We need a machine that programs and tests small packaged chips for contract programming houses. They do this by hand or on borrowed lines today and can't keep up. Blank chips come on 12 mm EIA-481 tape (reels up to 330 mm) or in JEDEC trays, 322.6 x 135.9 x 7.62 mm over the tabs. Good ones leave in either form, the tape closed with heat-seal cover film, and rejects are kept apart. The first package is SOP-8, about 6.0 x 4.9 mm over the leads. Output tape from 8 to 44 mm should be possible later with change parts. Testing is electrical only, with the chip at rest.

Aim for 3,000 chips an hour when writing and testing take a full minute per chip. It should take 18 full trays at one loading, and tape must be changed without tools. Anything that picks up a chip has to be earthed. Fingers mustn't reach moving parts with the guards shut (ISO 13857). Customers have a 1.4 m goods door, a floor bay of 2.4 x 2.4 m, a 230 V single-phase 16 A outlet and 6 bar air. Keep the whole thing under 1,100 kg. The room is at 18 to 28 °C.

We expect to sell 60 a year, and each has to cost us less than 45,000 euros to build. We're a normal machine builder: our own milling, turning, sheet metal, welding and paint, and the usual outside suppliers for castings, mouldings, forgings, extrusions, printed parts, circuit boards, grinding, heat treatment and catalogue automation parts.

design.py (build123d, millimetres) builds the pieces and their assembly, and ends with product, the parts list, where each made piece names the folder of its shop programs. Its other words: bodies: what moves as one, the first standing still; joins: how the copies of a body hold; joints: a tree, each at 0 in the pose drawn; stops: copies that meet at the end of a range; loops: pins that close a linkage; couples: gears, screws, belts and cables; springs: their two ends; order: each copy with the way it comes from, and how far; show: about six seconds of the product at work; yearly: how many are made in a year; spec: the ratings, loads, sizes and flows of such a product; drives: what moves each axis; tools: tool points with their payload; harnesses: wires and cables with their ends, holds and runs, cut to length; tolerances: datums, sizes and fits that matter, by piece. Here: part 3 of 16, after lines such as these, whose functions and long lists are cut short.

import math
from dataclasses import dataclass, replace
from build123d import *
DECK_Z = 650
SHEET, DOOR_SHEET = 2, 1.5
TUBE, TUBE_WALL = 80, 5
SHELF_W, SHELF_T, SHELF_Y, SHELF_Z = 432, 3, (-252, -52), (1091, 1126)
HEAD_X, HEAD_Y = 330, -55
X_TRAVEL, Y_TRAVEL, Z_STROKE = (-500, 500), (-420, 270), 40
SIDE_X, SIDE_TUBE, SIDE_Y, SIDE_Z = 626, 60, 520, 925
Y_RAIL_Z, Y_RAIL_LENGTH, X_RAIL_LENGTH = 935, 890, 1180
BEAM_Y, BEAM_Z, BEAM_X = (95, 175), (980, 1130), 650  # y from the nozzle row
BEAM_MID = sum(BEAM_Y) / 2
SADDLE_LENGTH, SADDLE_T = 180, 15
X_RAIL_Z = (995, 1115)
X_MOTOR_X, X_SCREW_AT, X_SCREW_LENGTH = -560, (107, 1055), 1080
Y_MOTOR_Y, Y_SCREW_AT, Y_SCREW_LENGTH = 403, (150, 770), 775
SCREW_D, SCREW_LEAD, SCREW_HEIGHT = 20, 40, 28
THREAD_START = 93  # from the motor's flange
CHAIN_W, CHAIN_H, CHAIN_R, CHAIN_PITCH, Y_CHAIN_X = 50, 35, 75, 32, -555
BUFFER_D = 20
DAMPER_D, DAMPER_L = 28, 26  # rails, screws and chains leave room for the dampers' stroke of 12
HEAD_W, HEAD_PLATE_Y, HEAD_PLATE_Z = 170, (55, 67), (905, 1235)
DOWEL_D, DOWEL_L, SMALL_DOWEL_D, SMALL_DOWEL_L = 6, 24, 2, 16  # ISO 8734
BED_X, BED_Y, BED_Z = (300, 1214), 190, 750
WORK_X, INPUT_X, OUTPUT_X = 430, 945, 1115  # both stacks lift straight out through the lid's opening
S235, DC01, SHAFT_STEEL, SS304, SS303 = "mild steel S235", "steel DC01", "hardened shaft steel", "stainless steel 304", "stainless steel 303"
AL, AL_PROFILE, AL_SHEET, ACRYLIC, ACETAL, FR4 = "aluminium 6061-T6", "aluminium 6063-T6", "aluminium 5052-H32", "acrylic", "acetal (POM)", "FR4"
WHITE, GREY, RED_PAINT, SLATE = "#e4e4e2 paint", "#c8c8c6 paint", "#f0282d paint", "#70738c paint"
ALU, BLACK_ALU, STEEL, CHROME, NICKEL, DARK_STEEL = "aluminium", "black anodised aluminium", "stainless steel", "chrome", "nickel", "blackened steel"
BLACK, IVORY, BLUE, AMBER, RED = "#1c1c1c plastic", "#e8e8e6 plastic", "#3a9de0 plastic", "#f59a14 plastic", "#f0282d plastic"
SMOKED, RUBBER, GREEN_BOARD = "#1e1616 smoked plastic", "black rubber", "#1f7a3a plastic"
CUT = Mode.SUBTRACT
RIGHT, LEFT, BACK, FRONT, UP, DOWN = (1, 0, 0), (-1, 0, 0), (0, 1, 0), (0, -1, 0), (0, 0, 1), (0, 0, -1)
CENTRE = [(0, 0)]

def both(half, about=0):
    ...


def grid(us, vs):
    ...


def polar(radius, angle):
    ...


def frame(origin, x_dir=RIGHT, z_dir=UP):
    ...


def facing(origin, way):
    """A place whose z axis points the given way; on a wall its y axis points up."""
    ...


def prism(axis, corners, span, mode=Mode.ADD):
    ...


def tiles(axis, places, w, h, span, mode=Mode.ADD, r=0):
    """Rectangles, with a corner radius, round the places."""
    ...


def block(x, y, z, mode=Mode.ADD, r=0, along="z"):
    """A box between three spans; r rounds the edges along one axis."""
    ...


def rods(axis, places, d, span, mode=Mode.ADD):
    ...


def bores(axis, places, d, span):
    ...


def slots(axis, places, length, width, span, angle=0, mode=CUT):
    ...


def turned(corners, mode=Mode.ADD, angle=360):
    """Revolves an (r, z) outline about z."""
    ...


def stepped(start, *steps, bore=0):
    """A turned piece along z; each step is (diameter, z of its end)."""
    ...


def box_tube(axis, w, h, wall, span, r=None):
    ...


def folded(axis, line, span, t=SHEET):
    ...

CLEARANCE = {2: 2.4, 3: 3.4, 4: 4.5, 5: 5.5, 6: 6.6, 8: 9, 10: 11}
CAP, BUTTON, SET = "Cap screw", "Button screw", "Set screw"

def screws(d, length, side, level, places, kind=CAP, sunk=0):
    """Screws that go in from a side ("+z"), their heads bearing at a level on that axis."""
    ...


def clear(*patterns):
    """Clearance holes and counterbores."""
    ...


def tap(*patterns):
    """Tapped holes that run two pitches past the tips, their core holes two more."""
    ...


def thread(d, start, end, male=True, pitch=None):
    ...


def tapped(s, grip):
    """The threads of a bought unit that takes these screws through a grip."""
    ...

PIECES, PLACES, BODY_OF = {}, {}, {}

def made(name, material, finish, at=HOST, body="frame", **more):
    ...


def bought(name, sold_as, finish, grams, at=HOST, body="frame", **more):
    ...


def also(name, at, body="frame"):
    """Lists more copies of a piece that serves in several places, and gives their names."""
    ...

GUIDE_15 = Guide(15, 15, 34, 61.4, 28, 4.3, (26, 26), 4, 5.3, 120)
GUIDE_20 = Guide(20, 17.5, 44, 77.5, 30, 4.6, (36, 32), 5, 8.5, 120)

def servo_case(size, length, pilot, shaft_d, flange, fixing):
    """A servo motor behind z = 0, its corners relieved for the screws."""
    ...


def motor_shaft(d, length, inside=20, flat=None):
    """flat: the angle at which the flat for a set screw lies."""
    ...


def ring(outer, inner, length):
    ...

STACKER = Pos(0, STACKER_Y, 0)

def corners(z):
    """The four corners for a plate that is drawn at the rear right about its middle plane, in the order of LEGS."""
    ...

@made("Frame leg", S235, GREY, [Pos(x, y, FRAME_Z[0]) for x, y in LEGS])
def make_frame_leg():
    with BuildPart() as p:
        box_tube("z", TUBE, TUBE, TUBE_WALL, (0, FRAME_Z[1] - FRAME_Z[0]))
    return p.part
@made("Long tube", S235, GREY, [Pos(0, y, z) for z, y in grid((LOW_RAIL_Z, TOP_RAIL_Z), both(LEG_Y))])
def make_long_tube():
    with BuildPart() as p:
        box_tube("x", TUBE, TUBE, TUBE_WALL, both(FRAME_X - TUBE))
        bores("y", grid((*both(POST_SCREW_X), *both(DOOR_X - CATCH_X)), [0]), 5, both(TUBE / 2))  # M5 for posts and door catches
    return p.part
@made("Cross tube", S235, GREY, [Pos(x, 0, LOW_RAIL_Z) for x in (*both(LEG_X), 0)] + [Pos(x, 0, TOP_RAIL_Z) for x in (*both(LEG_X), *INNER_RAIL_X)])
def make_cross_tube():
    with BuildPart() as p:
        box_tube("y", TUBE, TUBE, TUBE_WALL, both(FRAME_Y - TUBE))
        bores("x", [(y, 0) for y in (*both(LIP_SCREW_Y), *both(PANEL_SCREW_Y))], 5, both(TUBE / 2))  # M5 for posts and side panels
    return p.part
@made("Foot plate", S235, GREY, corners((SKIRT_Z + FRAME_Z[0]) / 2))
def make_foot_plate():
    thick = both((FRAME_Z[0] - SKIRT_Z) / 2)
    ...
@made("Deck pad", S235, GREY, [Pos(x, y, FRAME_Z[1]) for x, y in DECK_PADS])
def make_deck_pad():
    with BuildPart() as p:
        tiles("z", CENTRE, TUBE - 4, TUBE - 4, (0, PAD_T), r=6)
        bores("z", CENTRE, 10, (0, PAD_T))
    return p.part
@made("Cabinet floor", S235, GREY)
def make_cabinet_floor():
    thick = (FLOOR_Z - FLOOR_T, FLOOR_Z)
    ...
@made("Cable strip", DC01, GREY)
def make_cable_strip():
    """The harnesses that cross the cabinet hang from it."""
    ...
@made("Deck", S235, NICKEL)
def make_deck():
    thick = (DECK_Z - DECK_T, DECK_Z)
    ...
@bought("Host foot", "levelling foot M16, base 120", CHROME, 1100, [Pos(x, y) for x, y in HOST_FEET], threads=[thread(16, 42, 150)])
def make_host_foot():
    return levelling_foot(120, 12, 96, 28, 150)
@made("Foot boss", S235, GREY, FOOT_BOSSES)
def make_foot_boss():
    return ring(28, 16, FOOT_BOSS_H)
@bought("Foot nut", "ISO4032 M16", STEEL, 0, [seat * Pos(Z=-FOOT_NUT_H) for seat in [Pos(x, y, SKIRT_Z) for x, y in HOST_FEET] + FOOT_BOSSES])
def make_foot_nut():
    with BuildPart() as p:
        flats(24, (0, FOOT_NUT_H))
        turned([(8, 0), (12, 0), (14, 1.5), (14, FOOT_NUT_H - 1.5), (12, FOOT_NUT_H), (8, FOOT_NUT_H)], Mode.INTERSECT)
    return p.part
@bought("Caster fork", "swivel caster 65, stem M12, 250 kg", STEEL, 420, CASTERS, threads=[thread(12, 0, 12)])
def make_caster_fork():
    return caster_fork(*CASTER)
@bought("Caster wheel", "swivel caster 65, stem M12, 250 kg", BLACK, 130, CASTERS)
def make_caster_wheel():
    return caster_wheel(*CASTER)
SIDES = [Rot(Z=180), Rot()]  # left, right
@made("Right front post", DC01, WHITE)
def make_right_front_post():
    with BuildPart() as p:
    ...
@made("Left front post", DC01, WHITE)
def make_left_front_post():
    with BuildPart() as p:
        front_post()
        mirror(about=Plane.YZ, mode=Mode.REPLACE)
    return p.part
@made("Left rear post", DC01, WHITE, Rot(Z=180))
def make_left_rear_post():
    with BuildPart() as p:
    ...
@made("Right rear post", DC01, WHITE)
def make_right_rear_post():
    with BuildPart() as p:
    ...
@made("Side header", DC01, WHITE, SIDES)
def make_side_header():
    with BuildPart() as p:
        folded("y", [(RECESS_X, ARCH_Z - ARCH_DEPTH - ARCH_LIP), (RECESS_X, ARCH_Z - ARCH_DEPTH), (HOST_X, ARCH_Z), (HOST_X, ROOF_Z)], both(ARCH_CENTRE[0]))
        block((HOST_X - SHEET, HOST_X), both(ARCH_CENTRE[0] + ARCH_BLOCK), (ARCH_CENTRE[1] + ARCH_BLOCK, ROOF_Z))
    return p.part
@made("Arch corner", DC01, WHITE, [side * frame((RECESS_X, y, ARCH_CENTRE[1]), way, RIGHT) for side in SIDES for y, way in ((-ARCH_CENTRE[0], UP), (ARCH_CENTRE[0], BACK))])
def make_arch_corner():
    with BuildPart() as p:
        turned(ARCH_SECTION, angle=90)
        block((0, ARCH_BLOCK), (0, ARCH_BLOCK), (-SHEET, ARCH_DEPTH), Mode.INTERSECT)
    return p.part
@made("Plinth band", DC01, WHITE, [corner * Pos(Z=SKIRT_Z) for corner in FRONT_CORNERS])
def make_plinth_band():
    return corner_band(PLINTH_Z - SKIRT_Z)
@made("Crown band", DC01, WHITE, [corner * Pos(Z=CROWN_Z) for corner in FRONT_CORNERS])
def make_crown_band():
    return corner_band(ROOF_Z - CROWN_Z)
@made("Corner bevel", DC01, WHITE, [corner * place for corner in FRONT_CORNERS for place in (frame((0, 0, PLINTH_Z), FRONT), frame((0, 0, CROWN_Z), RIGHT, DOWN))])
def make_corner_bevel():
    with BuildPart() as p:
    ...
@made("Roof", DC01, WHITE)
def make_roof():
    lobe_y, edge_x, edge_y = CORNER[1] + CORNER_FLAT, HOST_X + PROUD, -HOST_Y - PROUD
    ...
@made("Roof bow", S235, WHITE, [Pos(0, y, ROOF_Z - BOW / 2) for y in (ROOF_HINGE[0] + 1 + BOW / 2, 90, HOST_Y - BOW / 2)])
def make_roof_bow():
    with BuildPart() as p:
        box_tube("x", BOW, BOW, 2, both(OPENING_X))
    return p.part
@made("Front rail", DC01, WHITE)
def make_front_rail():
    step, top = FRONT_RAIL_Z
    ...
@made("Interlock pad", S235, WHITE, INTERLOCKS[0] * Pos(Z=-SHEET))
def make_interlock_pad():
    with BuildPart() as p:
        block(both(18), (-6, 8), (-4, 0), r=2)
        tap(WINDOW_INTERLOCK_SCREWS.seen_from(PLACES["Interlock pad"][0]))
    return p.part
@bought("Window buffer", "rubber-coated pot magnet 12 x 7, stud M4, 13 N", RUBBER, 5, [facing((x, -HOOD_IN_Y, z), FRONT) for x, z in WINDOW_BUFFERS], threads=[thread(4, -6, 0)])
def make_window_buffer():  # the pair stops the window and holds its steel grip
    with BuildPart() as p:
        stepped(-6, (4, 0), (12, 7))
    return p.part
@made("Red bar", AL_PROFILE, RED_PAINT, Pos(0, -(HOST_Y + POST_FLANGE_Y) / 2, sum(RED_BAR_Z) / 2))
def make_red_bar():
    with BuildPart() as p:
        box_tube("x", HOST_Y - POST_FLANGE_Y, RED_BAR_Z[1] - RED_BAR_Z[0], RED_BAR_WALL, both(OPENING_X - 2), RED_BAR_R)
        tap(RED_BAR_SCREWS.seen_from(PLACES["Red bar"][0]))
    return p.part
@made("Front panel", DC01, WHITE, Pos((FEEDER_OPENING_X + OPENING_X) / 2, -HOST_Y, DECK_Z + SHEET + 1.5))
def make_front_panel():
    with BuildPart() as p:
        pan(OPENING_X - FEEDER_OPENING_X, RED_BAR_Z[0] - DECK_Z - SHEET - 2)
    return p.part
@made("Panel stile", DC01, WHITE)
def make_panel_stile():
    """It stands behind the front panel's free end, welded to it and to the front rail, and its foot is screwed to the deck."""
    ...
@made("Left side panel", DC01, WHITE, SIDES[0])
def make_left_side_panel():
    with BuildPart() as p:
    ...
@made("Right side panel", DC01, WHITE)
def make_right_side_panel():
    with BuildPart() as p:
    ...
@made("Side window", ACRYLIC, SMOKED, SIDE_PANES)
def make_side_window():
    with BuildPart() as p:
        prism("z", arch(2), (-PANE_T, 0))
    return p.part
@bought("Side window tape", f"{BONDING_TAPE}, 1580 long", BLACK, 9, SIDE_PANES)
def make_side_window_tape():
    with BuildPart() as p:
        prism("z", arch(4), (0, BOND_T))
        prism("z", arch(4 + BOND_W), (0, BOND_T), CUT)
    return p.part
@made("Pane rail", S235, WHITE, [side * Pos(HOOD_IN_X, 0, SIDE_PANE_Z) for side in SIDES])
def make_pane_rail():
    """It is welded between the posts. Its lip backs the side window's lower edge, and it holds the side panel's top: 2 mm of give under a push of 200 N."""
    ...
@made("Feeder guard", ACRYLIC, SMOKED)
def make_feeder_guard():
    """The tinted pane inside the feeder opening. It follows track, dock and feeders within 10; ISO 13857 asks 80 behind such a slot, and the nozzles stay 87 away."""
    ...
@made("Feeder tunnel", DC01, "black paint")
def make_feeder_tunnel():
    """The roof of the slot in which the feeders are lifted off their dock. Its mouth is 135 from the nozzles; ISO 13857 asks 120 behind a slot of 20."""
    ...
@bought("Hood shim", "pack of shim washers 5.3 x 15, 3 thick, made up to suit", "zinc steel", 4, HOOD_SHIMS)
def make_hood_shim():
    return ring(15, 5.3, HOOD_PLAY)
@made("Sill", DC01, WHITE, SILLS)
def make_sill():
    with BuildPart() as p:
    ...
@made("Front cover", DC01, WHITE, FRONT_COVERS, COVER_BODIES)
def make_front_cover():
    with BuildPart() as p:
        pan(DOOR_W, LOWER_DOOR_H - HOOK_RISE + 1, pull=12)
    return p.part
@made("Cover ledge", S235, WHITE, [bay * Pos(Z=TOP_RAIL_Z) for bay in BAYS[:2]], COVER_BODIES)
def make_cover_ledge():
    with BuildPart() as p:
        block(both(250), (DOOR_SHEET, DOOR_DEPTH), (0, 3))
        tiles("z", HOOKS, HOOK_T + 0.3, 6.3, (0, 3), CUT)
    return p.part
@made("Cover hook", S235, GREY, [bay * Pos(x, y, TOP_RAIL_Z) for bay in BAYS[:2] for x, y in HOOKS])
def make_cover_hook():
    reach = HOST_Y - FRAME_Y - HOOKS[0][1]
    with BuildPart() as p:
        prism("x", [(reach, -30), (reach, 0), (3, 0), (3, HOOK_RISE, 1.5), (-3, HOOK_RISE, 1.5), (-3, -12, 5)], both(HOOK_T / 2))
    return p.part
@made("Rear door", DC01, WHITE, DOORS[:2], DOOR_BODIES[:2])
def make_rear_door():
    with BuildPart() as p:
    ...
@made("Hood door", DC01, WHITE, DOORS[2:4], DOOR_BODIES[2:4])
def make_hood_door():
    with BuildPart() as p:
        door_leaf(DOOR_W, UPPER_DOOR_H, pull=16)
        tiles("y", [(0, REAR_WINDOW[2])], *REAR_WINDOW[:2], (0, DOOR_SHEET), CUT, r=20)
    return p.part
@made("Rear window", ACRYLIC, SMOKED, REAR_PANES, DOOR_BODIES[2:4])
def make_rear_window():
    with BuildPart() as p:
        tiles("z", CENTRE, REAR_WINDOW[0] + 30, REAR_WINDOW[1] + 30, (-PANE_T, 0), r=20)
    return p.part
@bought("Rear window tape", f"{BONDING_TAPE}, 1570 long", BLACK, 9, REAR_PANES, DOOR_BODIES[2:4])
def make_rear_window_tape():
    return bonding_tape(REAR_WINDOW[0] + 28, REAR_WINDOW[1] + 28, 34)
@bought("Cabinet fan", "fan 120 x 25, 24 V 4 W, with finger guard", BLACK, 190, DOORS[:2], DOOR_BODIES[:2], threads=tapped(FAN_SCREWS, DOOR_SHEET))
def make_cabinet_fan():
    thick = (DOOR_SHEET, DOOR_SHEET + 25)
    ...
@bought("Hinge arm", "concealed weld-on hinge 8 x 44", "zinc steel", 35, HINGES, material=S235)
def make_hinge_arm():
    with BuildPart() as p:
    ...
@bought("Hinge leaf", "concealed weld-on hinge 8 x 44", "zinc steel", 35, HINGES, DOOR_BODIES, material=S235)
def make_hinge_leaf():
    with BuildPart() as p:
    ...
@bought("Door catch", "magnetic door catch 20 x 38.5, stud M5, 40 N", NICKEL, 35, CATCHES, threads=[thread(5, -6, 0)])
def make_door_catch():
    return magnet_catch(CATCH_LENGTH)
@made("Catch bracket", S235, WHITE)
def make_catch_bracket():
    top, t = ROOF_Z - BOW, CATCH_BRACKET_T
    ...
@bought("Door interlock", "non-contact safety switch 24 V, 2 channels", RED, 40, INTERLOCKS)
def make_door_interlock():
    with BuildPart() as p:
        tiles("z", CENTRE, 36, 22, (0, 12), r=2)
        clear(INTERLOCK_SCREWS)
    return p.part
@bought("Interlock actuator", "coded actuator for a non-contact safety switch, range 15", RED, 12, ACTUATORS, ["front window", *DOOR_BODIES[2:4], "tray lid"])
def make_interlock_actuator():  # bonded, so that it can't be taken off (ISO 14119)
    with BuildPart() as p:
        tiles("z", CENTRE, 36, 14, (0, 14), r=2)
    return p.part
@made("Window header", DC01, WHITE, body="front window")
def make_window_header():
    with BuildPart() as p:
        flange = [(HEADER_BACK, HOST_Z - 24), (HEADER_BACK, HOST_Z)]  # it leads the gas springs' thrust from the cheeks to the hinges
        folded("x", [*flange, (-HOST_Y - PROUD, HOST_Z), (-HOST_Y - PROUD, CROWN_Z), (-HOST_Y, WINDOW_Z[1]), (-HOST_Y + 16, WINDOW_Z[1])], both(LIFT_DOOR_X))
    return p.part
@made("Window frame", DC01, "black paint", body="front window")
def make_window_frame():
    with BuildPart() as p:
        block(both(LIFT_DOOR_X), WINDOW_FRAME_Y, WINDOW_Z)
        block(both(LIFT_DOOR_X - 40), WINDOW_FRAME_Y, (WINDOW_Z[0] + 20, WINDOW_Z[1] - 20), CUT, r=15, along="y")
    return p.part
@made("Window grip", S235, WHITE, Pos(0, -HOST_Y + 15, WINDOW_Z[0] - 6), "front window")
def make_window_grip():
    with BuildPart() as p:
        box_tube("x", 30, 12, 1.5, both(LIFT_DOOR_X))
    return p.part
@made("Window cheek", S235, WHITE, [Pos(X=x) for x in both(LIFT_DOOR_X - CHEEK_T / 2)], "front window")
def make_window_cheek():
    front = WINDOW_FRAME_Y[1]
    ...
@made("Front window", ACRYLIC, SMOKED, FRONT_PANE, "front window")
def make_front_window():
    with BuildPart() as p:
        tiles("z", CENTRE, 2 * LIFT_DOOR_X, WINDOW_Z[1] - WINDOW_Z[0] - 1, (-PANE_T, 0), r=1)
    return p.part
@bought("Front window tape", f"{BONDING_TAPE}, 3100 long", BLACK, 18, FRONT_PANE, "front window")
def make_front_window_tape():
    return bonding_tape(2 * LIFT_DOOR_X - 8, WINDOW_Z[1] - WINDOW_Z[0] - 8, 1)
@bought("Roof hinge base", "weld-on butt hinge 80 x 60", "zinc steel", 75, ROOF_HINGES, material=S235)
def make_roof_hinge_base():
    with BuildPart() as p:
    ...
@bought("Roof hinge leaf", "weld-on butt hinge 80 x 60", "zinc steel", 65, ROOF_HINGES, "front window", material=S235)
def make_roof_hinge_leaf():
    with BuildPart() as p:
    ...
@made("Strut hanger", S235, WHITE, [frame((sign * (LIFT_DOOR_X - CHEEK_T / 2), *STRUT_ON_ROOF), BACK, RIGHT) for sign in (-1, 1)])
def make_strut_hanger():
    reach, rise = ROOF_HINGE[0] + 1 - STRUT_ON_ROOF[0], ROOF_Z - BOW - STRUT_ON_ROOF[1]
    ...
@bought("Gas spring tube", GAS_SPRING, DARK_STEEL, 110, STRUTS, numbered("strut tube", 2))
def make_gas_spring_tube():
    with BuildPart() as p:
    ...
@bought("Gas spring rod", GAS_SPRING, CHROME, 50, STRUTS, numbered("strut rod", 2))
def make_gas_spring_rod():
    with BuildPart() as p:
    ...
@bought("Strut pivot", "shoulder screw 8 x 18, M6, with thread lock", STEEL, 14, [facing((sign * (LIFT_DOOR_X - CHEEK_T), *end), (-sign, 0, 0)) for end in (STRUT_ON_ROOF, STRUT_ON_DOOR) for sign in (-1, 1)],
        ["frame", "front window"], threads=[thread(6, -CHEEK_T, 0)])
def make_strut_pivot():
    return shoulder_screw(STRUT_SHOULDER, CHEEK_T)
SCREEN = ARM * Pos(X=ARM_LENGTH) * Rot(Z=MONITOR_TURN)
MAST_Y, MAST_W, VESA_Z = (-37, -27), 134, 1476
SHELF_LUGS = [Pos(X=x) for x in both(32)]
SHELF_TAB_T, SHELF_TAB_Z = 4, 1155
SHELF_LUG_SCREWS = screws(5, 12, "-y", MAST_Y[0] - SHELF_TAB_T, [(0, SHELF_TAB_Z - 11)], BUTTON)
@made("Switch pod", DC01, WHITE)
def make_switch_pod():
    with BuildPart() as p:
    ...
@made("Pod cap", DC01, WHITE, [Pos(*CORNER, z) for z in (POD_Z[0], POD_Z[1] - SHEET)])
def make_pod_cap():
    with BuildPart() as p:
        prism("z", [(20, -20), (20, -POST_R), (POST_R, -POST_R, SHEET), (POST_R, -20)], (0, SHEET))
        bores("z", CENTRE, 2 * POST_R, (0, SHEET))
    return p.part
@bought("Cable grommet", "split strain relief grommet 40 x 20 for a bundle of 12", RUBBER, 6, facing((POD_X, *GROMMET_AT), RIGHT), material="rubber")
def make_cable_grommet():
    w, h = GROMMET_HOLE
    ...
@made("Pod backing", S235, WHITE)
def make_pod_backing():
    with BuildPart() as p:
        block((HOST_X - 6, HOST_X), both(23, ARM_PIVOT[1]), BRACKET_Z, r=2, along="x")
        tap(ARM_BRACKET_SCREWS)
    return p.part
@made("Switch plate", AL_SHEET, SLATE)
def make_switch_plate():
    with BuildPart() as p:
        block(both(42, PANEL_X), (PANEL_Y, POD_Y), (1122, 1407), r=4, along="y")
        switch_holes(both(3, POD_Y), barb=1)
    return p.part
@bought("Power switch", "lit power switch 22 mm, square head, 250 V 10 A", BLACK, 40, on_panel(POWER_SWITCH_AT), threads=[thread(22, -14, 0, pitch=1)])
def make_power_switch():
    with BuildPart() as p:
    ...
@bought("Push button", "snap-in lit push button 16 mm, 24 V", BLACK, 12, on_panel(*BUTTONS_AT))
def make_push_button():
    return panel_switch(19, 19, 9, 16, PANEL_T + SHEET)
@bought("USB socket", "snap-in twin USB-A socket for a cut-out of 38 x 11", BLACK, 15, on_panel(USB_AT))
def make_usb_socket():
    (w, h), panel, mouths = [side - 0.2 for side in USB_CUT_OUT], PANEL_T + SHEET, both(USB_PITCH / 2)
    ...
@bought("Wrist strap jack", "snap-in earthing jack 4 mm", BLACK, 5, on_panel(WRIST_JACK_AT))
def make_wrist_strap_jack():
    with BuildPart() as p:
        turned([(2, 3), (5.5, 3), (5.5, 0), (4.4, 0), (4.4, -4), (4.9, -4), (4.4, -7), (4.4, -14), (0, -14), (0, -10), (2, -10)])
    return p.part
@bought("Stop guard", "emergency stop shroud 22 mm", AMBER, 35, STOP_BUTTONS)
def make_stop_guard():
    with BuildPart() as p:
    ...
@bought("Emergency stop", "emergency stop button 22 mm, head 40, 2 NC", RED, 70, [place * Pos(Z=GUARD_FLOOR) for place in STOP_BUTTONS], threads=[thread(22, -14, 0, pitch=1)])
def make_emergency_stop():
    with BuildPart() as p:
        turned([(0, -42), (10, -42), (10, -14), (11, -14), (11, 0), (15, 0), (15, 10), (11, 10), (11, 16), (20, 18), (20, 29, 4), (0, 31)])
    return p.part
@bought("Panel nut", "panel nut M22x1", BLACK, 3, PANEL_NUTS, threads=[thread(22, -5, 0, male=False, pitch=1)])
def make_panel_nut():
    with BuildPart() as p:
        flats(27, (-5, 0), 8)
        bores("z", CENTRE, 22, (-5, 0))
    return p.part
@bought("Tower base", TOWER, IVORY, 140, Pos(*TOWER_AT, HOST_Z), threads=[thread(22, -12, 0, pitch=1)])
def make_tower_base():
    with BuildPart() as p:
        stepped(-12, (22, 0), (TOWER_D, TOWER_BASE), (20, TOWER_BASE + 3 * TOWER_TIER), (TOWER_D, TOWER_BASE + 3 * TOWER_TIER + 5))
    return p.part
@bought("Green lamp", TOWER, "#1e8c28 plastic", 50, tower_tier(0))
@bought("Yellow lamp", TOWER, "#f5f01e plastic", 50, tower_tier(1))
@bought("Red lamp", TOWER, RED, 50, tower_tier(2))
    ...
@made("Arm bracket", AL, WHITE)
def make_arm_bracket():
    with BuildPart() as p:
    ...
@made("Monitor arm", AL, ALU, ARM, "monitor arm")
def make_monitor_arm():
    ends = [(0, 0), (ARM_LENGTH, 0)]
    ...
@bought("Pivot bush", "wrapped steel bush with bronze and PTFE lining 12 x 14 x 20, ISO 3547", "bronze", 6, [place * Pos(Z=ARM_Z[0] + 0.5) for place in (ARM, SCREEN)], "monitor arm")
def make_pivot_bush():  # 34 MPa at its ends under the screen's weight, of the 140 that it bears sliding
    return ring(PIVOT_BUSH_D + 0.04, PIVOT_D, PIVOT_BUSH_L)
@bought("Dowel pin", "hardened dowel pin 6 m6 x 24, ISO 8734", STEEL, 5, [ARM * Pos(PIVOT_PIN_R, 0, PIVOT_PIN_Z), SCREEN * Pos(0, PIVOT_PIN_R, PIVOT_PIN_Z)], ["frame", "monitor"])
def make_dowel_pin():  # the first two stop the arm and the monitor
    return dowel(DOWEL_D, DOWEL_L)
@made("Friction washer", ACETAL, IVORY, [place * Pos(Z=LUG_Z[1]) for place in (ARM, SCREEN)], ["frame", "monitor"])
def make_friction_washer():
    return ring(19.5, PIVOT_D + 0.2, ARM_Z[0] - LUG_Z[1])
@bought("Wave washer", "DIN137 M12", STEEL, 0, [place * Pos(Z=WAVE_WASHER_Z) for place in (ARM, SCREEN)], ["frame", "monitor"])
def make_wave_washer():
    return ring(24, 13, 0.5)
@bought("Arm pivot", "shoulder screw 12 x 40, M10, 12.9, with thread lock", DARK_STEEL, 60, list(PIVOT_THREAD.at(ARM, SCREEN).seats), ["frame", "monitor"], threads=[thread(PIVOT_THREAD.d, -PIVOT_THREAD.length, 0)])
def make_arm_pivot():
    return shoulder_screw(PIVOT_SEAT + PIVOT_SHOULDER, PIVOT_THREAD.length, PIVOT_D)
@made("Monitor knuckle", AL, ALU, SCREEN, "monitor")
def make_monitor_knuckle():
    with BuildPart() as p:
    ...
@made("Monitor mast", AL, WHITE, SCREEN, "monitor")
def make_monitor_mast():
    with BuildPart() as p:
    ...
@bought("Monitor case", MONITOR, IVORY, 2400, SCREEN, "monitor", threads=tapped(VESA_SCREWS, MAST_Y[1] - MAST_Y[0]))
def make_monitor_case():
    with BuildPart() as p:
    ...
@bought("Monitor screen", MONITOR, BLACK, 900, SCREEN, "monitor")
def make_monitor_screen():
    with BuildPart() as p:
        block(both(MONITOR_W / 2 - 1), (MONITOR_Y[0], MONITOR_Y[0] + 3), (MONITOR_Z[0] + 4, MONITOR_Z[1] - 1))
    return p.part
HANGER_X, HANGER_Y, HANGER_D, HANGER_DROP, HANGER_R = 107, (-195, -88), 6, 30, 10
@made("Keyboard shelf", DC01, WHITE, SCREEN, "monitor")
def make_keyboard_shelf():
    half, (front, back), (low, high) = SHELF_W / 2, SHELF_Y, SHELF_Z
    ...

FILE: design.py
@made("Shelf lug", S235, WHITE, [SCREEN * lug for lug in SHELF_LUGS], "monitor")
def make_shelf_lug():
    with BuildPart() as p:
        block(both(11), (SHELF_Y[1], MAST_Y[0]), (SHELF_Z[0] + 2 * SHELF_T, SHELF_Z[1]))
        block(both(11), (MAST_Y[0] - SHELF_TAB_T, MAST_Y[0]), (SHELF_Z[1], SHELF_TAB_Z))
        clear(SHELF_LUG_SCREWS)
    return p.part


@made("Shelf ear", S235, WHITE, [SCREEN * Pos(X=x) for x in both((MAST_W + SHELF_TAB_T) / 2)], "monitor")
def make_shelf_ear():
    (front, back), (low, high), thick = both(8, sum(MAST_Y) / 2), SHELF_Z, both(SHELF_TAB_T / 2)
    with BuildPart() as p:
        prism("x", [(SHELF_Y[1], low + 2 * SHELF_T), (back, low + 2 * SHELF_T, 2), (back, SHELF_TAB_Z, 2), (front, SHELF_TAB_Z, 2), (front, high, 2), (SHELF_Y[1], high)], thick)
        bores("x", [(sum(MAST_Y) / 2, SHELF_TAB_Z - 9)], CLEARANCE[5], thick)
    return p.part


@made("Shelf handle", SS304, STEEL, [SCREEN * Pos(x, sum(HANGER_Y) / 2, SHELF_Z[0]) for x in both(HANGER_X)], "monitor")
def make_shelf_handle():
    half = (HANGER_Y[1] - HANGER_Y[0]) / 2
    with BuildPart() as p:
        with BuildLine():
            FilletPolyline((0, -half, 0), (0, -half, -HANGER_DROP), (0, half, -HANGER_DROP), (0, half, 0), radius=HANGER_R)
        with BuildSketch(), Locations((0, -half)):
            Circle(HANGER_D / 2)
        sweep()
    return p.part


@bought("Keyboard", "wireless keyboard with cells and USB receiver", BLACK, 560, SCREEN * Pos(-42, SHELF_Y[0] + 87, SHELF_Z[0] + SHELF_T), "monitor")
def make_keyboard():
    with BuildPart() as p:
        prism("x", [(-85, 0), (85, 0), (85, 27, 3), (-85, 9, 3)], both(167))
        for row in range(6):
            tiles("z", grid(range(-152, 153, 19), [19 * row - 26]), 16, 16, (10, 18 + 2 * row))
    return p.part


@bought("Mouse", "wireless mouse with cells and USB receiver", BLACK, 85, SCREEN * Pos(168, SHELF_Y[0] + 70, SHELF_Z[0] + SHELF_T), "monitor")
def make_mouse():
    with BuildPart() as p:
        for z, w, l in ((0, 28, 52), (11, 29, 53), (24, 22, 38), (33, 9, 15)):
            with BuildSketch(Plane.XY.offset(z)):
                Ellipse(l, w, rotation=90)
        loft()
    return p.part


# ================================================================ gantry
BEAM = Pos(0, HEAD_Y)
HEAD = Pos(HEAD_X, HEAD_Y)
POST_Y, POST_FOOT_T = SIDE_Y - SIDE_TUBE / 2, 15
POST_FOOT_HOLES = [(574, 505), (574, 440), (640, 440)]
POST_FOOT_SCREWS = [screws(8, 30, "+z", DECK_Z + POST_FOOT_T, [(i * x, j * y) for j in both(1) for x, y in POST_FOOT_HOLES]) for i in both(1)]
Y_RAIL_MID = sum(Y_TRAVEL) / 2 + BEAM_MID
Y_RAILS = [frame((x, Y_RAIL_MID, Y_RAIL_Z), BACK) for x in both(SIDE_X)]
Y_STOP_Y, Y_STOP_T, Y_DAMPER_Z = (Y_TRAVEL[1] - Y_TRAVEL[0] + SADDLE_LENGTH) / 2 + DAMPER_L, 20, GUIDE_20.top + SADDLE_T / 2
Y_STOPS = [rail * side * Pos(X=Y_STOP_Y) for rail in Y_RAILS for side in SIDES]
SIDE_BEAM_Y = (-SIDE_Y, Y_RAIL_MID + Y_STOP_Y + Y_STOP_T + 9)
SADDLES = [BEAM * frame((sign * SIDE_X, BEAM_MID, Y_RAIL_Z), (0, sign, 0)) for sign in (-1, 1)]  # y points inboard
SADDLE_BLOCKS = [side * Pos(X=42) for side in SIDES]
X_RAILS = [frame((0, BEAM_Y[0], z), RIGHT, FRONT) for z in X_RAIL_Z]
X_BLOCKS = [rail * side * Pos(X=40) for rail in X_RAILS for side in SIDES]
RAIL_SHOULDER = (5, 3)  # width and height of the edge that a master rail is set against
Y_RAIL_SCREWS, Y_BLOCK_SCREWS = GUIDE_20.rail_screws(Y_RAIL_LENGTH, 16), GUIDE_20.block_screws(12, 7, SADDLE_T - 7)
X_RAIL_SCREWS, X_BLOCK_SCREWS = GUIDE_15.rail_screws(X_RAIL_LENGTH, 20), GUIDE_15.block_screws(12, 7, 5)
SADDLE_SCREWS = screws(6, 30, "-z", GUIDE_20.top, [(-18, 42), (0, 58), (18, 42)])
X_STOP_X, X_STOP_H, X_STOP_Z, X_DAMPER_H = X_TRAVEL[1] + HEAD_W / 2 + DAMPER_L, 46, X_SCREW_AT[1] + 56, BEAM_Y[0] - sum(HEAD_PLATE_Y) / 2
X_STOPS = [frame((0, BEAM_Y[0], X_STOP_Z), RIGHT, FRONT) * side * Pos(X=X_STOP_X) for side in SIDES]
X_STOP_SCREWS = screws(6, 30, "+z", 17, grid((19, 32), [0]), sunk=X_STOP_H - 17)
# Side frames and beam are set true with a dial, in the play of their screws. Each dowel hole is then reamed through both pieces:
# the feet's from above, the beam's from below through the saddles' lugs, which stand clear of the side beams.
POST_FOOT_DOWEL, SADDLE_DOWELS = (574, 472), grid(both(18), [60])
POST_FOOT_DOWELS = grid(both(POST_FOOT_DOWEL[0]), both(POST_FOOT_DOWEL[1]))
BEAM_DOWELS = [saddle * Pos(x, y, GUIDE_20.top) for saddle in SADDLES for x, y in SADDLE_DOWELS]
BEAM_DOWEL_HOLES = [tuple((BEAM.inverse() * place).position)[:2] for place in BEAM_DOWELS]

# A screw drive lies along x from its motor's flange; its supports stand on z = -SCREW_HEIGHT
X_DRIVE = frame((X_MOTOR_X, *X_SCREW_AT), RIGHT, FRONT)
Y_DRIVE = frame((Y_SCREW_AT[0], Y_MOTOR_Y, Y_SCREW_AT[1]), FRONT)
ALONG_X = frame((0, 0, 0), BACK, RIGHT)
SCREW_DRIVES = [Y_DRIVE, BEAM * X_DRIVE]
SCREW_LENGTHS, DRIVE_BODIES, ROTORS = [Y_SCREW_LENGTH, X_SCREW_LENGTH], ["frame", "beam"], ["y screw", "x screw"]
FIXED_SUPPORT, MOTOR_PLATE_T = Pos(X=THREAD_START - 13.5), 12
FLOATING_SUPPORTS = [Pos(X=THREAD_START + length + 10.5) for length in SCREW_LENGTHS]
FIXED_SUPPORT_SCREWS = screws(5, 40, "+z", 3.5, grid(both(7.5), both(27)), sunk=6.5)  # BK15
FLOATING_SUPPORT_SCREWS = screws(5, 40, "+z", 3.5, grid([0], both(27)), sunk=6.5)  # BF15
X_MOTOR_SCREWS = screws(4, 16, "-z", -7, [polar(35, a) for a in range(45, 360, 90)])
Y_MOTOR_SCREWS = screws(5, 16, "-z", -8, [polar(45, a) for a in range(45, 360, 90)])
Y_PLATE_SCREWS = screws(5, 16, "-x", 5.5, grid(both(21), [-SCREW_HEIGHT - 12]), sunk=5.5)
NUT_BRACKET_L, NUT_BRACKET_H, CLIP_T = 40, 40, 1.3
X_NUT, Y_NUT = frame((45, *X_SCREW_AT), RIGHT, FRONT), frame((Y_SCREW_AT[0], 25, Y_SCREW_AT[1]), FRONT)
NUTS, NUT_BODIES = [BEAM * Y_NUT, HEAD * X_NUT], ["beam", "head"]
NUT_SCREWS = screws(5, 20, "+x", NUT_BRACKET_L + 10, grid(both(21), both(12)))
NUT_BRACKET_HOLES = grid((8, 32), both(7))
NUT_BRACKET_SCREWS = screws(5, 16, "+z", NUT_BRACKET_H + 6.5, NUT_BRACKET_HOLES, sunk=5.5)
Y_BED_Z = (720, Y_SCREW_AT[1] - SCREW_HEIGHT)
Y_BED_W, Y_BED_Y, Y_RISER_Y = 80, (-495, Y_MOTOR_Y - MOTOR_PLATE_T), (-420, 290)
Y_BED_SCREWS = screws(8, 110, "+z", Y_BED_Z[1] - 8.5, grid(both(25, Y_SCREW_AT[0]), Y_RISER_Y), sunk=8.5)
TROUGHS = [Pos(Y_SCREW_AT[0], sum(Y_BED_Y) / 2) * side for side in SIDES]
TROUGH_SCREWS = screws(4, 8, "+x", Y_BED_W / 2 + DOOR_SHEET, grid(both(270), [sum(Y_BED_Z) / 2]), BUTTON)
DRIVE_ARM_T, DRIVE_ARM_HEEL, DRIVE_ARM_TOE = 24, 41, 16
DRIVE_ARM_TOE_SCREW = screws(8, 30, "-z", BEAM_Z[0] - DRIVE_ARM_TOE, [(Y_SCREW_AT[0], BEAM_Y[0] + 8)])
DRIVE_ARM_SCREWS = screws(6, 30, "+y", BEAM_Y[1] + DRIVE_ARM_HEEL - 20, grid([Y_SCREW_AT[0]], (997, 1011, 1025)), sunk=20)
DRIVE_ARM_FOOT_SCREWS = screws(5, 40, "+z", NUT_BRACKET_H + 24, NUT_BRACKET_HOLES).at(Y_NUT)

# An energy chain lies along x from its fixed end, on z = 0
CHAIN_TOP, CHAIN_END_T, CHAIN_ARM_T, CHAIN_HOLES_Y, CHAIN_TIE = 2 * CHAIN_R + CHAIN_H, 5, 3, 18, 28
CHAIN_ARM_Z = CHAIN_TOP + 0.5 + CHAIN_END_T
CHAIN_SHELF_Z, CHAIN_SHELF_T, X_TOW_X = HEAD_PLATE_Z[1] - CHAIN_ARM_Z, 4, -36
RISER_X, RISER_Y, ELBOW_X = both(31, Y_CHAIN_X), BEAM_Y[1] + 58, X_TOW_X - 80
X_CHAIN, Y_CHAIN = Pos(X_TOW_X, BEAM_Y[1] + 8 + CHAIN_W / 2, CHAIN_SHELF_Z), frame((Y_CHAIN_X, 125, DECK_Z), FRONT)
CHAIN_SCREWS = screws(4, 8, "+z", 3, grid([-10], both(CHAIN_HOLES_Y)), BUTTON)
CHAIN_SHELF_SCREWS = screws(4, 10, "+y", BEAM_Y[1] + CHAIN_SHELF_T, grid((-400, 60, 500), [CHAIN_SHELF_Z + 14.5]), BUTTON)
Y_TOW_SCREWS = screws(4, 8, "+y", BEAM_Y[1] + 3, grid(both(10, Y_CHAIN.position.X), [995]), BUTTON)
CHAIN_REACHES = [Y_CHAIN.position.Y - HEAD_Y - BEAM_Y[1] - CHAIN_ARM_T, HEAD_X - 20]
CHAIN_ENDS = [chain * Pos(reach + 20, 0, CHAIN_ARM_Z) for chain, reach in zip((Y_CHAIN, BEAM * X_CHAIN), CHAIN_REACHES)]
CHAIN_END_SCREWS = screws(4, 8, "+z", CHAIN_ARM_T, grid([0], both(CHAIN_HOLES_Y)), BUTTON)
SENSOR_WAY, BEAM_SENSOR_WAY, LEAD_HOLE_D = (286, 750), (-440, X_SCREW_AT[1] + 24), 14  # the home switches' leads
SENSOR_SCREWS = screws(3, 8, "+z", 4, [(-8, 0)], sunk=3)
HOME_SENSOR = Pos(152, 24, -SCREW_HEIGHT)  # the ball nut's steel flange passes 1 over it
SHUTTLE_SENSOR = frame((WORK_X + 25, 42, BED_Z), LEFT)


@made("Post foot", S235, WHITE, corners(DECK_Z + POST_FOOT_T / 2))
def make_post_foot():
    with BuildPart() as p:
        block((560, 664), (425, SIDE_Y + 3), both(POST_FOOT_T / 2), r=5)
        bores("z", POST_FOOT_HOLES, CLEARANCE[8], both(POST_FOOT_T))
        bores("z", [POST_FOOT_DOWEL], DOWEL_D, both(POST_FOOT_T))
    return p.part


@made("Gantry post", S235, WHITE, [Pos(x, y, DECK_Z + POST_FOOT_T) for x, y in grid(both(SIDE_X), both(POST_Y))])
def make_gantry_post():
    with BuildPart() as p:
        box_tube("z", SIDE_TUBE, SIDE_TUBE, TUBE_WALL, (0, SIDE_Z - SIDE_TUBE - DECK_Z - POST_FOOT_T))
    return p.part


@made("Side beam", S235, WHITE, [Pos(x, 0, SIDE_Z - SIDE_TUBE / 2) for x in both(SIDE_X)])
def make_side_beam():
    with BuildPart() as p:
        box_tube("y", SIDE_TUBE, SIDE_TUBE, TUBE_WALL, SIDE_BEAM_Y)
    return p.part


@made("Rail seat", S235, WHITE, Y_RAILS)
def make_rail_seat():
    """It is welded on with stock to spare; seat, shoulder and holes are cut on the stress-relieved side frame."""
    thick, length = (SIDE_Z - Y_RAIL_Z, 0), both(Y_STOP_Y - 8)
    with BuildPart() as p:
        block(length, both(20), thick)
        block(both(Y_RAIL_LENGTH / 2), (GUIDE_20.width / 2, 20), (0, RAIL_SHOULDER[1]))
        bores("z", [(seat.position.X, 0) for seat in Y_RAIL_SCREWS.seats], GUIDE_20.d, thick)
    return p.part


@bought("Y rail", "profile rail size 20 x 890 with two blocks", STEEL, 1900, Y_RAILS)
def make_y_rail():
    return GUIDE_20.rail(Y_RAIL_LENGTH, Y_RAIL_SCREWS)


@bought("Y block", "profile rail size 20 x 890 with two blocks", STEEL, 300, [saddle * place for saddle in SADDLES for place in SADDLE_BLOCKS], "beam", threads=tapped(Y_BLOCK_SCREWS, 7))
def make_y_block():
    return GUIDE_20.block(Y_BLOCK_SCREWS)


SHUTTLE_RISER_L = 80
SHUTTLE_BUFFERS = [(WORK_X - (SHUTTLE_RISER_L + BUFFER_D) / 2, 0), (OUTPUT_X + (SHUTTLE_RISER_L + BUFFER_D) / 2, 0)]
DAMPERS = [stop_at * facing((0, 0, Y_DAMPER_Z), LEFT) for stop_at in Y_STOPS] + [BEAM * stop_at * facing((0, 0, X_DAMPER_H), LEFT) for stop_at in X_STOPS]


@bought("End buffer", "stop post 20 x 40 with urethane sleeve, stud M6", RUBBER, 55, [STACKER * Pos(x, y, BED_Z) for x, y in SHUTTLE_BUFFERS], threads=[thread(6, -9, 0)])
def make_end_buffer():
    with BuildPart() as p:
        stepped(-9, (6, 0), (BUFFER_D, 40))
    return p.part


@made("Y stop block", S235, WHITE, Y_STOPS)
def make_y_stop_block():
    """It is welded on the side beam all round; a damper's 7 kN bends it with 125 MPa."""
    with BuildPart() as p:
        block((0, Y_STOP_T), both(20), (SIDE_Z - Y_RAIL_Z, Y_DAMPER_Z + 17.5))
        bores("x", [(0, Y_DAMPER_Z)], 6, (0, Y_STOP_T))
    return p.part


@made("X stop block", AL, ALU, [BEAM * stop_at for stop_at in X_STOPS], "beam")
def make_x_stop_block():
    with BuildPart() as p:
        block((0, BEAM_X - X_STOP_X), both(15), (0, X_STOP_H))
        clear(X_STOP_SCREWS)
        tap(screws(6, 9, "-x", 0, [(0, X_DAMPER_H)]))
    return p.part


@bought("End damper", "elastomer profile damper 28 x 26, stroke 12, 45 J in an emergency stop, screw M6", RUBBER, 16, DAMPERS, ["frame", "frame", "beam"], threads=[thread(6, -9, 0)])
def make_end_damper():
    """It is struck along its axis. An overrun at full speed brings 32 J to each of a pair on Y, and 14 J to one on X."""
    with BuildPart() as p:
        turned([(0, -9), (3, -9), (3, 0), (11, 0), (DAMPER_D / 2, 8, 10), (DAMPER_D / 2, DAMPER_L - 8, 10), (10, DAMPER_L), (5.5, DAMPER_L), (5.5, 10), (0, 10)])
    return p.part


FOOT_PINS = also("Dowel pin", [Pos(x, y, DECK_Z + POST_FOOT_T - DOWEL_L) for x, y in POST_FOOT_DOWELS])
BEAM_PINS = also("Dowel pin", BEAM_DOWELS, "beam")


@made("Saddle", AL, ALU, SADDLES, "beam")
def make_saddle():
    half, side = SADDLE_LENGTH / 2, SIDE_TUBE / 2 - 2
    with BuildPart() as p:
        prism("z", [(-half, -side), (half, -side), (half, side), (38, side, 6), (38, 68, 5), (-38, 68, 5), (-38, side, 6), (-half, side)], (GUIDE_20.top, GUIDE_20.top + SADDLE_T))
        bores("z", SADDLE_DOWELS, DOWEL_D, (GUIDE_20.top, GUIDE_20.top + SADDLE_T))
        clear(Y_BLOCK_SCREWS.at(*SADDLE_BLOCKS), SADDLE_SCREWS)
    return p.part


BEAM_FLOOR_Y, BEAM_CHANNEL_Z = X_SCREW_AT[0] + SCREW_HEIGHT, both(40, X_SCREW_AT[1])
BEAM_CELLS = [(both(10, BEAM_FLOOR_Y + 21), both(38, X_SCREW_AT[1]))] + [(both(27, BEAM_FLOOR_Y + 3), both(8, z)) for z in both(56, X_SCREW_AT[1])]
X_PLATE_SCREWS = screws(5, 20, "-z", X_SCREW_AT[0] - BEAM_CELLS[0][0][0], grid([MOTOR_PLATE_T / 2], both(30.5)))  # put in through holes in the beam's back
BEAM_SHOULDER_Z = (X_RAIL_Z[0] + GUIDE_15.width / 2, X_RAIL_Z[0] + GUIDE_15.width / 2 + RAIL_SHOULDER[0])
MOTOR_RELIEF, RELIEF_R = 3, 8


def beam_section(proud=0, spare=0):
    """The beam's outline; as extruded, its front stands proud, and the screw's seat and the underside have stock to spare."""
    front, back, low, high = BEAM_Y[0] - proud, BEAM_Y[1], BEAM_Z[0] - spare, BEAM_Z[1]
    floor, (under, over) = BEAM_FLOOR_Y - spare, BEAM_CHANNEL_Z
    return [(front, low), (back, low), (back, high, 2), (front, high), (front, over), (floor, over), (floor, under), (front, under)]

@made("Cross beam", AL_PROFILE, ALU, BEAM, "beam")
def make_cross_beam():
    length = both(BEAM_X)
    with BuildPart() as p:
        prism("x", beam_section(), length)
        block(length, (BEAM_Y[0] - RAIL_SHOULDER[1], BEAM_Y[0]), BEAM_SHOULDER_Z)
        for y, z in BEAM_CELLS:
            block(length, y, z, CUT, r=3, along="x")
        block((-BEAM_X - 20, X_MOTOR_X), (BEAM_Y[0], BEAM_FLOOR_Y + MOTOR_RELIEF), BEAM_CHANNEL_Z, CUT, r=RELIEF_R, along="y")
        bores("y", [BEAM_SENSOR_WAY], LEAD_HOLE_D, (BEAM_FLOOR_Y, BEAM_Y[1]))
        bores("z", BEAM_DOWEL_HOLES, DOWEL_D, (BEAM_Z[0], BEAM_CELLS[1][1][0]))
        bores("y", [(seat.position.X, X_STOP_Z) for seat in X_STOP_SCREWS.at(*X_STOPS).seats], X_STOP_SCREWS.d, (BEAM_Y[0], BEAM_CELLS[2][0][0]))
        bores("y", [(seat.position.X, seat.position.Z) for seat in X_PLATE_SCREWS.at(X_DRIVE).seats], 9, (BEAM_CELLS[0][0][1], BEAM_Y[1]))
        clear(X_PLATE_SCREWS.at(X_DRIVE))
        tap(X_RAIL_SCREWS.at(*X_RAILS), SADDLE_SCREWS.at(*SADDLES).seen_from(BEAM), FIXED_SUPPORT_SCREWS.at(X_DRIVE * FIXED_SUPPORT), FLOATING_SUPPORT_SCREWS.at(X_DRIVE * FLOATING_SUPPORTS[1]))
        tap(DRIVE_ARM_SCREWS, DRIVE_ARM_TOE_SCREW, CHAIN_SHELF_SCREWS, Y_TOW_SCREWS, SENSOR_SCREWS.at(X_DRIVE * HOME_SENSOR))
    return p.part


@bought("X rail", "profile rail size 15 x 1180 with two blocks", STEEL, 1680, [BEAM * rail for rail in X_RAILS], "beam")
def make_x_rail():
    return GUIDE_15.rail(X_RAIL_LENGTH, X_RAIL_SCREWS)


@bought("X block", "profile rail size 15 x 1180 with two blocks", STEEL, 180, [HEAD * place for place in X_BLOCKS], "head", threads=tapped(X_BLOCK_SCREWS, 7))
def make_x_block():
    return GUIDE_15.block(X_BLOCK_SCREWS)


X_SERVO, Y_SERVO = "servo motor 60 frame, 400 W 1.27 N m 3000 rpm, absolute encoder", "servo motor 80 frame, 750 W 2.39 N m 3000 rpm, absolute encoder"
BALL_SCREW = "ball screw 20 x 40, ground, with nut"


@bought("Y motor case", Y_SERVO, DARK_STEEL, 2280, Y_DRIVE * ALONG_X)
def make_y_motor_case():
    return servo_case(80, 122, 70, 19, 8, Y_MOTOR_SCREWS)


@bought("Y motor shaft", Y_SERVO, STEEL, 120, Y_DRIVE * ALONG_X, "y screw")
def make_y_motor_shaft():
    return motor_shaft(19, 35)


@bought("X motor case", X_SERVO, DARK_STEEL, 1190, SCREW_DRIVES[1] * ALONG_X, "beam")
def make_x_motor_case():
    return servo_case(60, 98, 50, 14, 7, X_MOTOR_SCREWS)


@bought("X motor shaft", X_SERVO, STEEL, 60, SCREW_DRIVES[1] * ALONG_X, "x screw")
def make_x_motor_shaft():
    return motor_shaft(14, 30)


def coupling(d, motor_bore):
    with BuildPart() as p:
        stepped(16, (d, 32), (d - 6, 40), (d, 56), bore=12)
        bores("z", CENTRE, motor_bore, (16, 36))
    return p.part


@bought("Y coupling", "disc coupling 40 x 40, clamp hubs 19 and 12", ALU, 110, Y_DRIVE * ALONG_X, "y screw")
def make_y_coupling():
    return coupling(40, 19)


X_COUPLING = "disc coupling 34 x 40, split hub 14 with half shell, clamp hub 12"
HALF_SHELL = (both(20), (0, 20), (16, 31))


@bought("X coupling", X_COUPLING, ALU, 65, SCREW_DRIVES[1] * ALONG_X, "x screw")
def make_x_coupling():
    with BuildPart() as p:
        add(coupling(34, 14))
        block(*HALF_SHELL, CUT)
    return p.part


@bought("X coupling shell", X_COUPLING, ALU, 15, SCREW_DRIVES[1] * ALONG_X, "x screw")
def make_x_coupling_shell():
    """With it off and the motor plate's two screws out, the motor lifts forward out of the beam, inside the hood."""
    with BuildPart() as p:
        add(coupling(34, 14))
        block(*HALF_SHELL, Mode.INTERSECT)
    return p.part


def ball_screw(length):
    end = THREAD_START + length
    with BuildPart() as p:
        stepped(37, (12, 57), (15.01, THREAD_START), (SCREW_D, end), (18, end + 6), (15.01, end + 15), (12, end + 15.05 + CLIP_T), (15, end + 19))
    return p.part


@bought("Y ball screw", BALL_SCREW, STEEL, 1850, Y_DRIVE * ALONG_X, "y screw")
def make_y_ball_screw():
    return ball_screw(Y_SCREW_LENGTH)


@bought("X ball screw", BALL_SCREW, STEEL, 2580, SCREW_DRIVES[1] * ALONG_X, "x screw")
def make_x_ball_screw():
    return ball_screw(X_SCREW_LENGTH)


@bought("Ball nut", BALL_SCREW, STEEL, 330, NUTS, ["beam", "head"])
def make_ball_nut():
    with BuildPart() as p:
        rods("x", CENTRE, 36, (0, NUT_BRACKET_L))
        tiles("x", CENTRE, 58, 40, (NUT_BRACKET_L, NUT_BRACKET_L + 10), r=8)
        rods("z", [(NUT_BRACKET_L + 5, 0)], 7, (0, 30))  # grease nipple
        bores("x", CENTRE, SCREW_D + 0.1, (0, NUT_BRACKET_L + 10))
        clear(NUT_SCREWS)
    return p.part


@made("Nut bracket", AL, ALU, NUTS, NUT_BODIES)
def make_nut_bracket():
    with BuildPart() as p:
        prism("x", [(-30, NUT_BRACKET_H), (-30, -15), (-8, -23), (8, -23), (30, -15), (30, NUT_BRACKET_H)], (0, NUT_BRACKET_L))  # the bevel passes over the home sensor
        bores("x", CENTRE, 36.2, (0, NUT_BRACKET_L))
        tap(NUT_SCREWS, DRIVE_ARM_FOOT_SCREWS.seen_from(Y_NUT))
    return p.part


def screw_support(length, fixing):
    with BuildPart() as p:
        prism("x", [(-35, -SCREW_HEIGHT), (35, -SCREW_HEIGHT), (35, 10), (20, 10), (20, 20), (-20, 20), (-20, 10), (-35, 10)], both(length / 2))
        bores("x", CENTRE, 21.1, both(length))
        clear(fixing)
    return p.part


@bought("Fixed support", "bearing unit BK15, angular contact pair 7002", DARK_STEEL, 480, [place * FIXED_SUPPORT for place in SCREW_DRIVES], DRIVE_BODIES)
def make_fixed_support():
    return screw_support(26.8, FIXED_SUPPORT_SCREWS)


@bought("Fixed support ring", "bearing unit BK15, angular contact pair 7002", STEEL, 60, [place * FIXED_SUPPORT * ALONG_X for place in SCREW_DRIVES], ROTORS)
def make_fixed_support_ring():
    with BuildPart() as p:
        stepped(-21.5, (25, -13.5), (21, 13.5), bore=15)  # lock nut and inner rings
    return p.part


@bought("Floating support", "bearing unit BF15, ball bearing 6002", DARK_STEEL, 350, [place * end for place, end in zip(SCREW_DRIVES, FLOATING_SUPPORTS)], DRIVE_BODIES)
def make_floating_support():
    with BuildPart() as p:
        add(screw_support(20, FLOATING_SUPPORT_SCREWS))
        bores("x", CENTRE, 32, (4, 10))
    return p.part


@bought("Floating support ring", "bearing unit BF15, ball bearing 6002", STEEL, 12, [place * end * ALONG_X * Pos(Z=-4.5) for place, end in zip(SCREW_DRIVES, FLOATING_SUPPORTS)], ROTORS)
def make_floating_support_ring():
    return ring(21, 15, 9)


@bought("Screw clip", "DIN6799 12", DARK_STEEL, 0, [place * end * ALONG_X * Pos(Z=4.5) for place, end in zip(SCREW_DRIVES, FLOATING_SUPPORTS)], ROTORS)
def make_screw_clip():
    return ring(23, 12, CLIP_T)


@made("X motor plate", AL, ALU, SCREW_DRIVES[1], "beam")
def make_x_motor_plate():
    with BuildPart() as p:
        block((0, MOTOR_PLATE_T), both(38.5), (-SCREW_HEIGHT, 32))
        bores("x", CENTRE, 50, (0, 3))
        bores("x", CENTRE, 38, (0, MOTOR_PLATE_T))
        tap(replace(X_MOTOR_SCREWS, length=20).at(ALONG_X), X_PLATE_SCREWS)
    return p.part


@made("Y motor plate", AL, ALU, Y_DRIVE)
def make_y_motor_plate():
    with BuildPart() as p:
        block((0, MOTOR_PLATE_T), both(Y_BED_W / 2), (Y_BED_Z[0] - Y_SCREW_AT[1], 42))
        bores("x", CENTRE, 70, (0, 3))
        bores("x", CENTRE, 44, (0, MOTOR_PLATE_T))
        clear(Y_PLATE_SCREWS)
        tap(replace(Y_MOTOR_SCREWS, length=20).at(ALONG_X))
    return p.part


@made("Y screw bed", S235, NICKEL)
def make_y_screw_bed():
    with BuildPart() as p:
        block(both(Y_BED_W / 2, Y_SCREW_AT[0]), Y_BED_Y, Y_BED_Z)
        clear(Y_BED_SCREWS)
        tap(FIXED_SUPPORT_SCREWS.at(Y_DRIVE * FIXED_SUPPORT), FLOATING_SUPPORT_SCREWS.at(Y_DRIVE * FLOATING_SUPPORTS[0]), Y_PLATE_SCREWS.at(Y_DRIVE))
        tap(TROUGH_SCREWS.at(*TROUGHS), SENSOR_SCREWS.at(Y_DRIVE * HOME_SENSOR))
    return p.part

@made("Y bed riser", AL, ALU, [Pos(Y_SCREW_AT[0], y, DECK_Z) for y in Y_RISER_Y])
def make_y_bed_riser():
    with BuildPart() as p:
        tiles("z", CENTRE, 80, 80, (0, Y_BED_Z[0] - DECK_Z))
        clear(Y_BED_SCREWS.seen_from(PLACES["Y bed riser"][0]))
    return p.part


@made("Screw guard", DC01, WHITE, TROUGHS)
def make_screw_guard():
    side = Y_BED_W / 2 + DOOR_SHEET
    with BuildPart() as p:
        folded("y", [(side, Y_BED_Z[0]), (side, 826), (DRIVE_ARM_T / 2 + 3, 826)], both((Y_BED_Y[1] - Y_BED_Y[0]) / 2), DOOR_SHEET)
        bores("x", [(SENSOR_WAY[0] - sum(Y_BED_Y) / 2, SENSOR_WAY[1])], LEAD_HOLE_D, both(3, side))
        clear(TROUGH_SCREWS)
    return p.part


@made("Drive arm", AL, ALU, BEAM, "beam")
def make_drive_arm():
    """It is screwed to the beam's back and underside, so that its whole depth of 100 takes the thrust either way: 6 MPa at the peak."""
    foot, back, thick = Y_SCREW_AT[1] + NUT_BRACKET_H, BEAM_Y[1], both(DRIVE_ARM_T / 2, Y_SCREW_AT[0])
    heel, toe, under = back + DRIVE_ARM_HEEL, BEAM_Y[0] - 3, BEAM_Z[0] - DRIVE_ARM_TOE
    edge = [(-15, foot), (25, foot), (35, foot + 6, 10), (135, foot + 6, 50), (heel, 920, 60), (heel, 1033), (back, 1033), (back, BEAM_Z[0]),
            (toe, BEAM_Z[0]), (toe, under), (116, under, 5), (116, 890, 20), (28, foot + 24, 15), (-15, foot + 24)]
    with BuildPart() as p:
        prism("x", edge, thick)
        slots("x", [(back - 6, BEAM_Z[0] + 4)], 22, 12, thick, 90)  # clears the beam's edge
        clear(DRIVE_ARM_SCREWS, DRIVE_ARM_TOE_SCREW, DRIVE_ARM_FOOT_SCREWS)
    return p.part


def chain_bend(stroke, moving_end):
    return (moving_end + stroke / 2) / 2 + 30
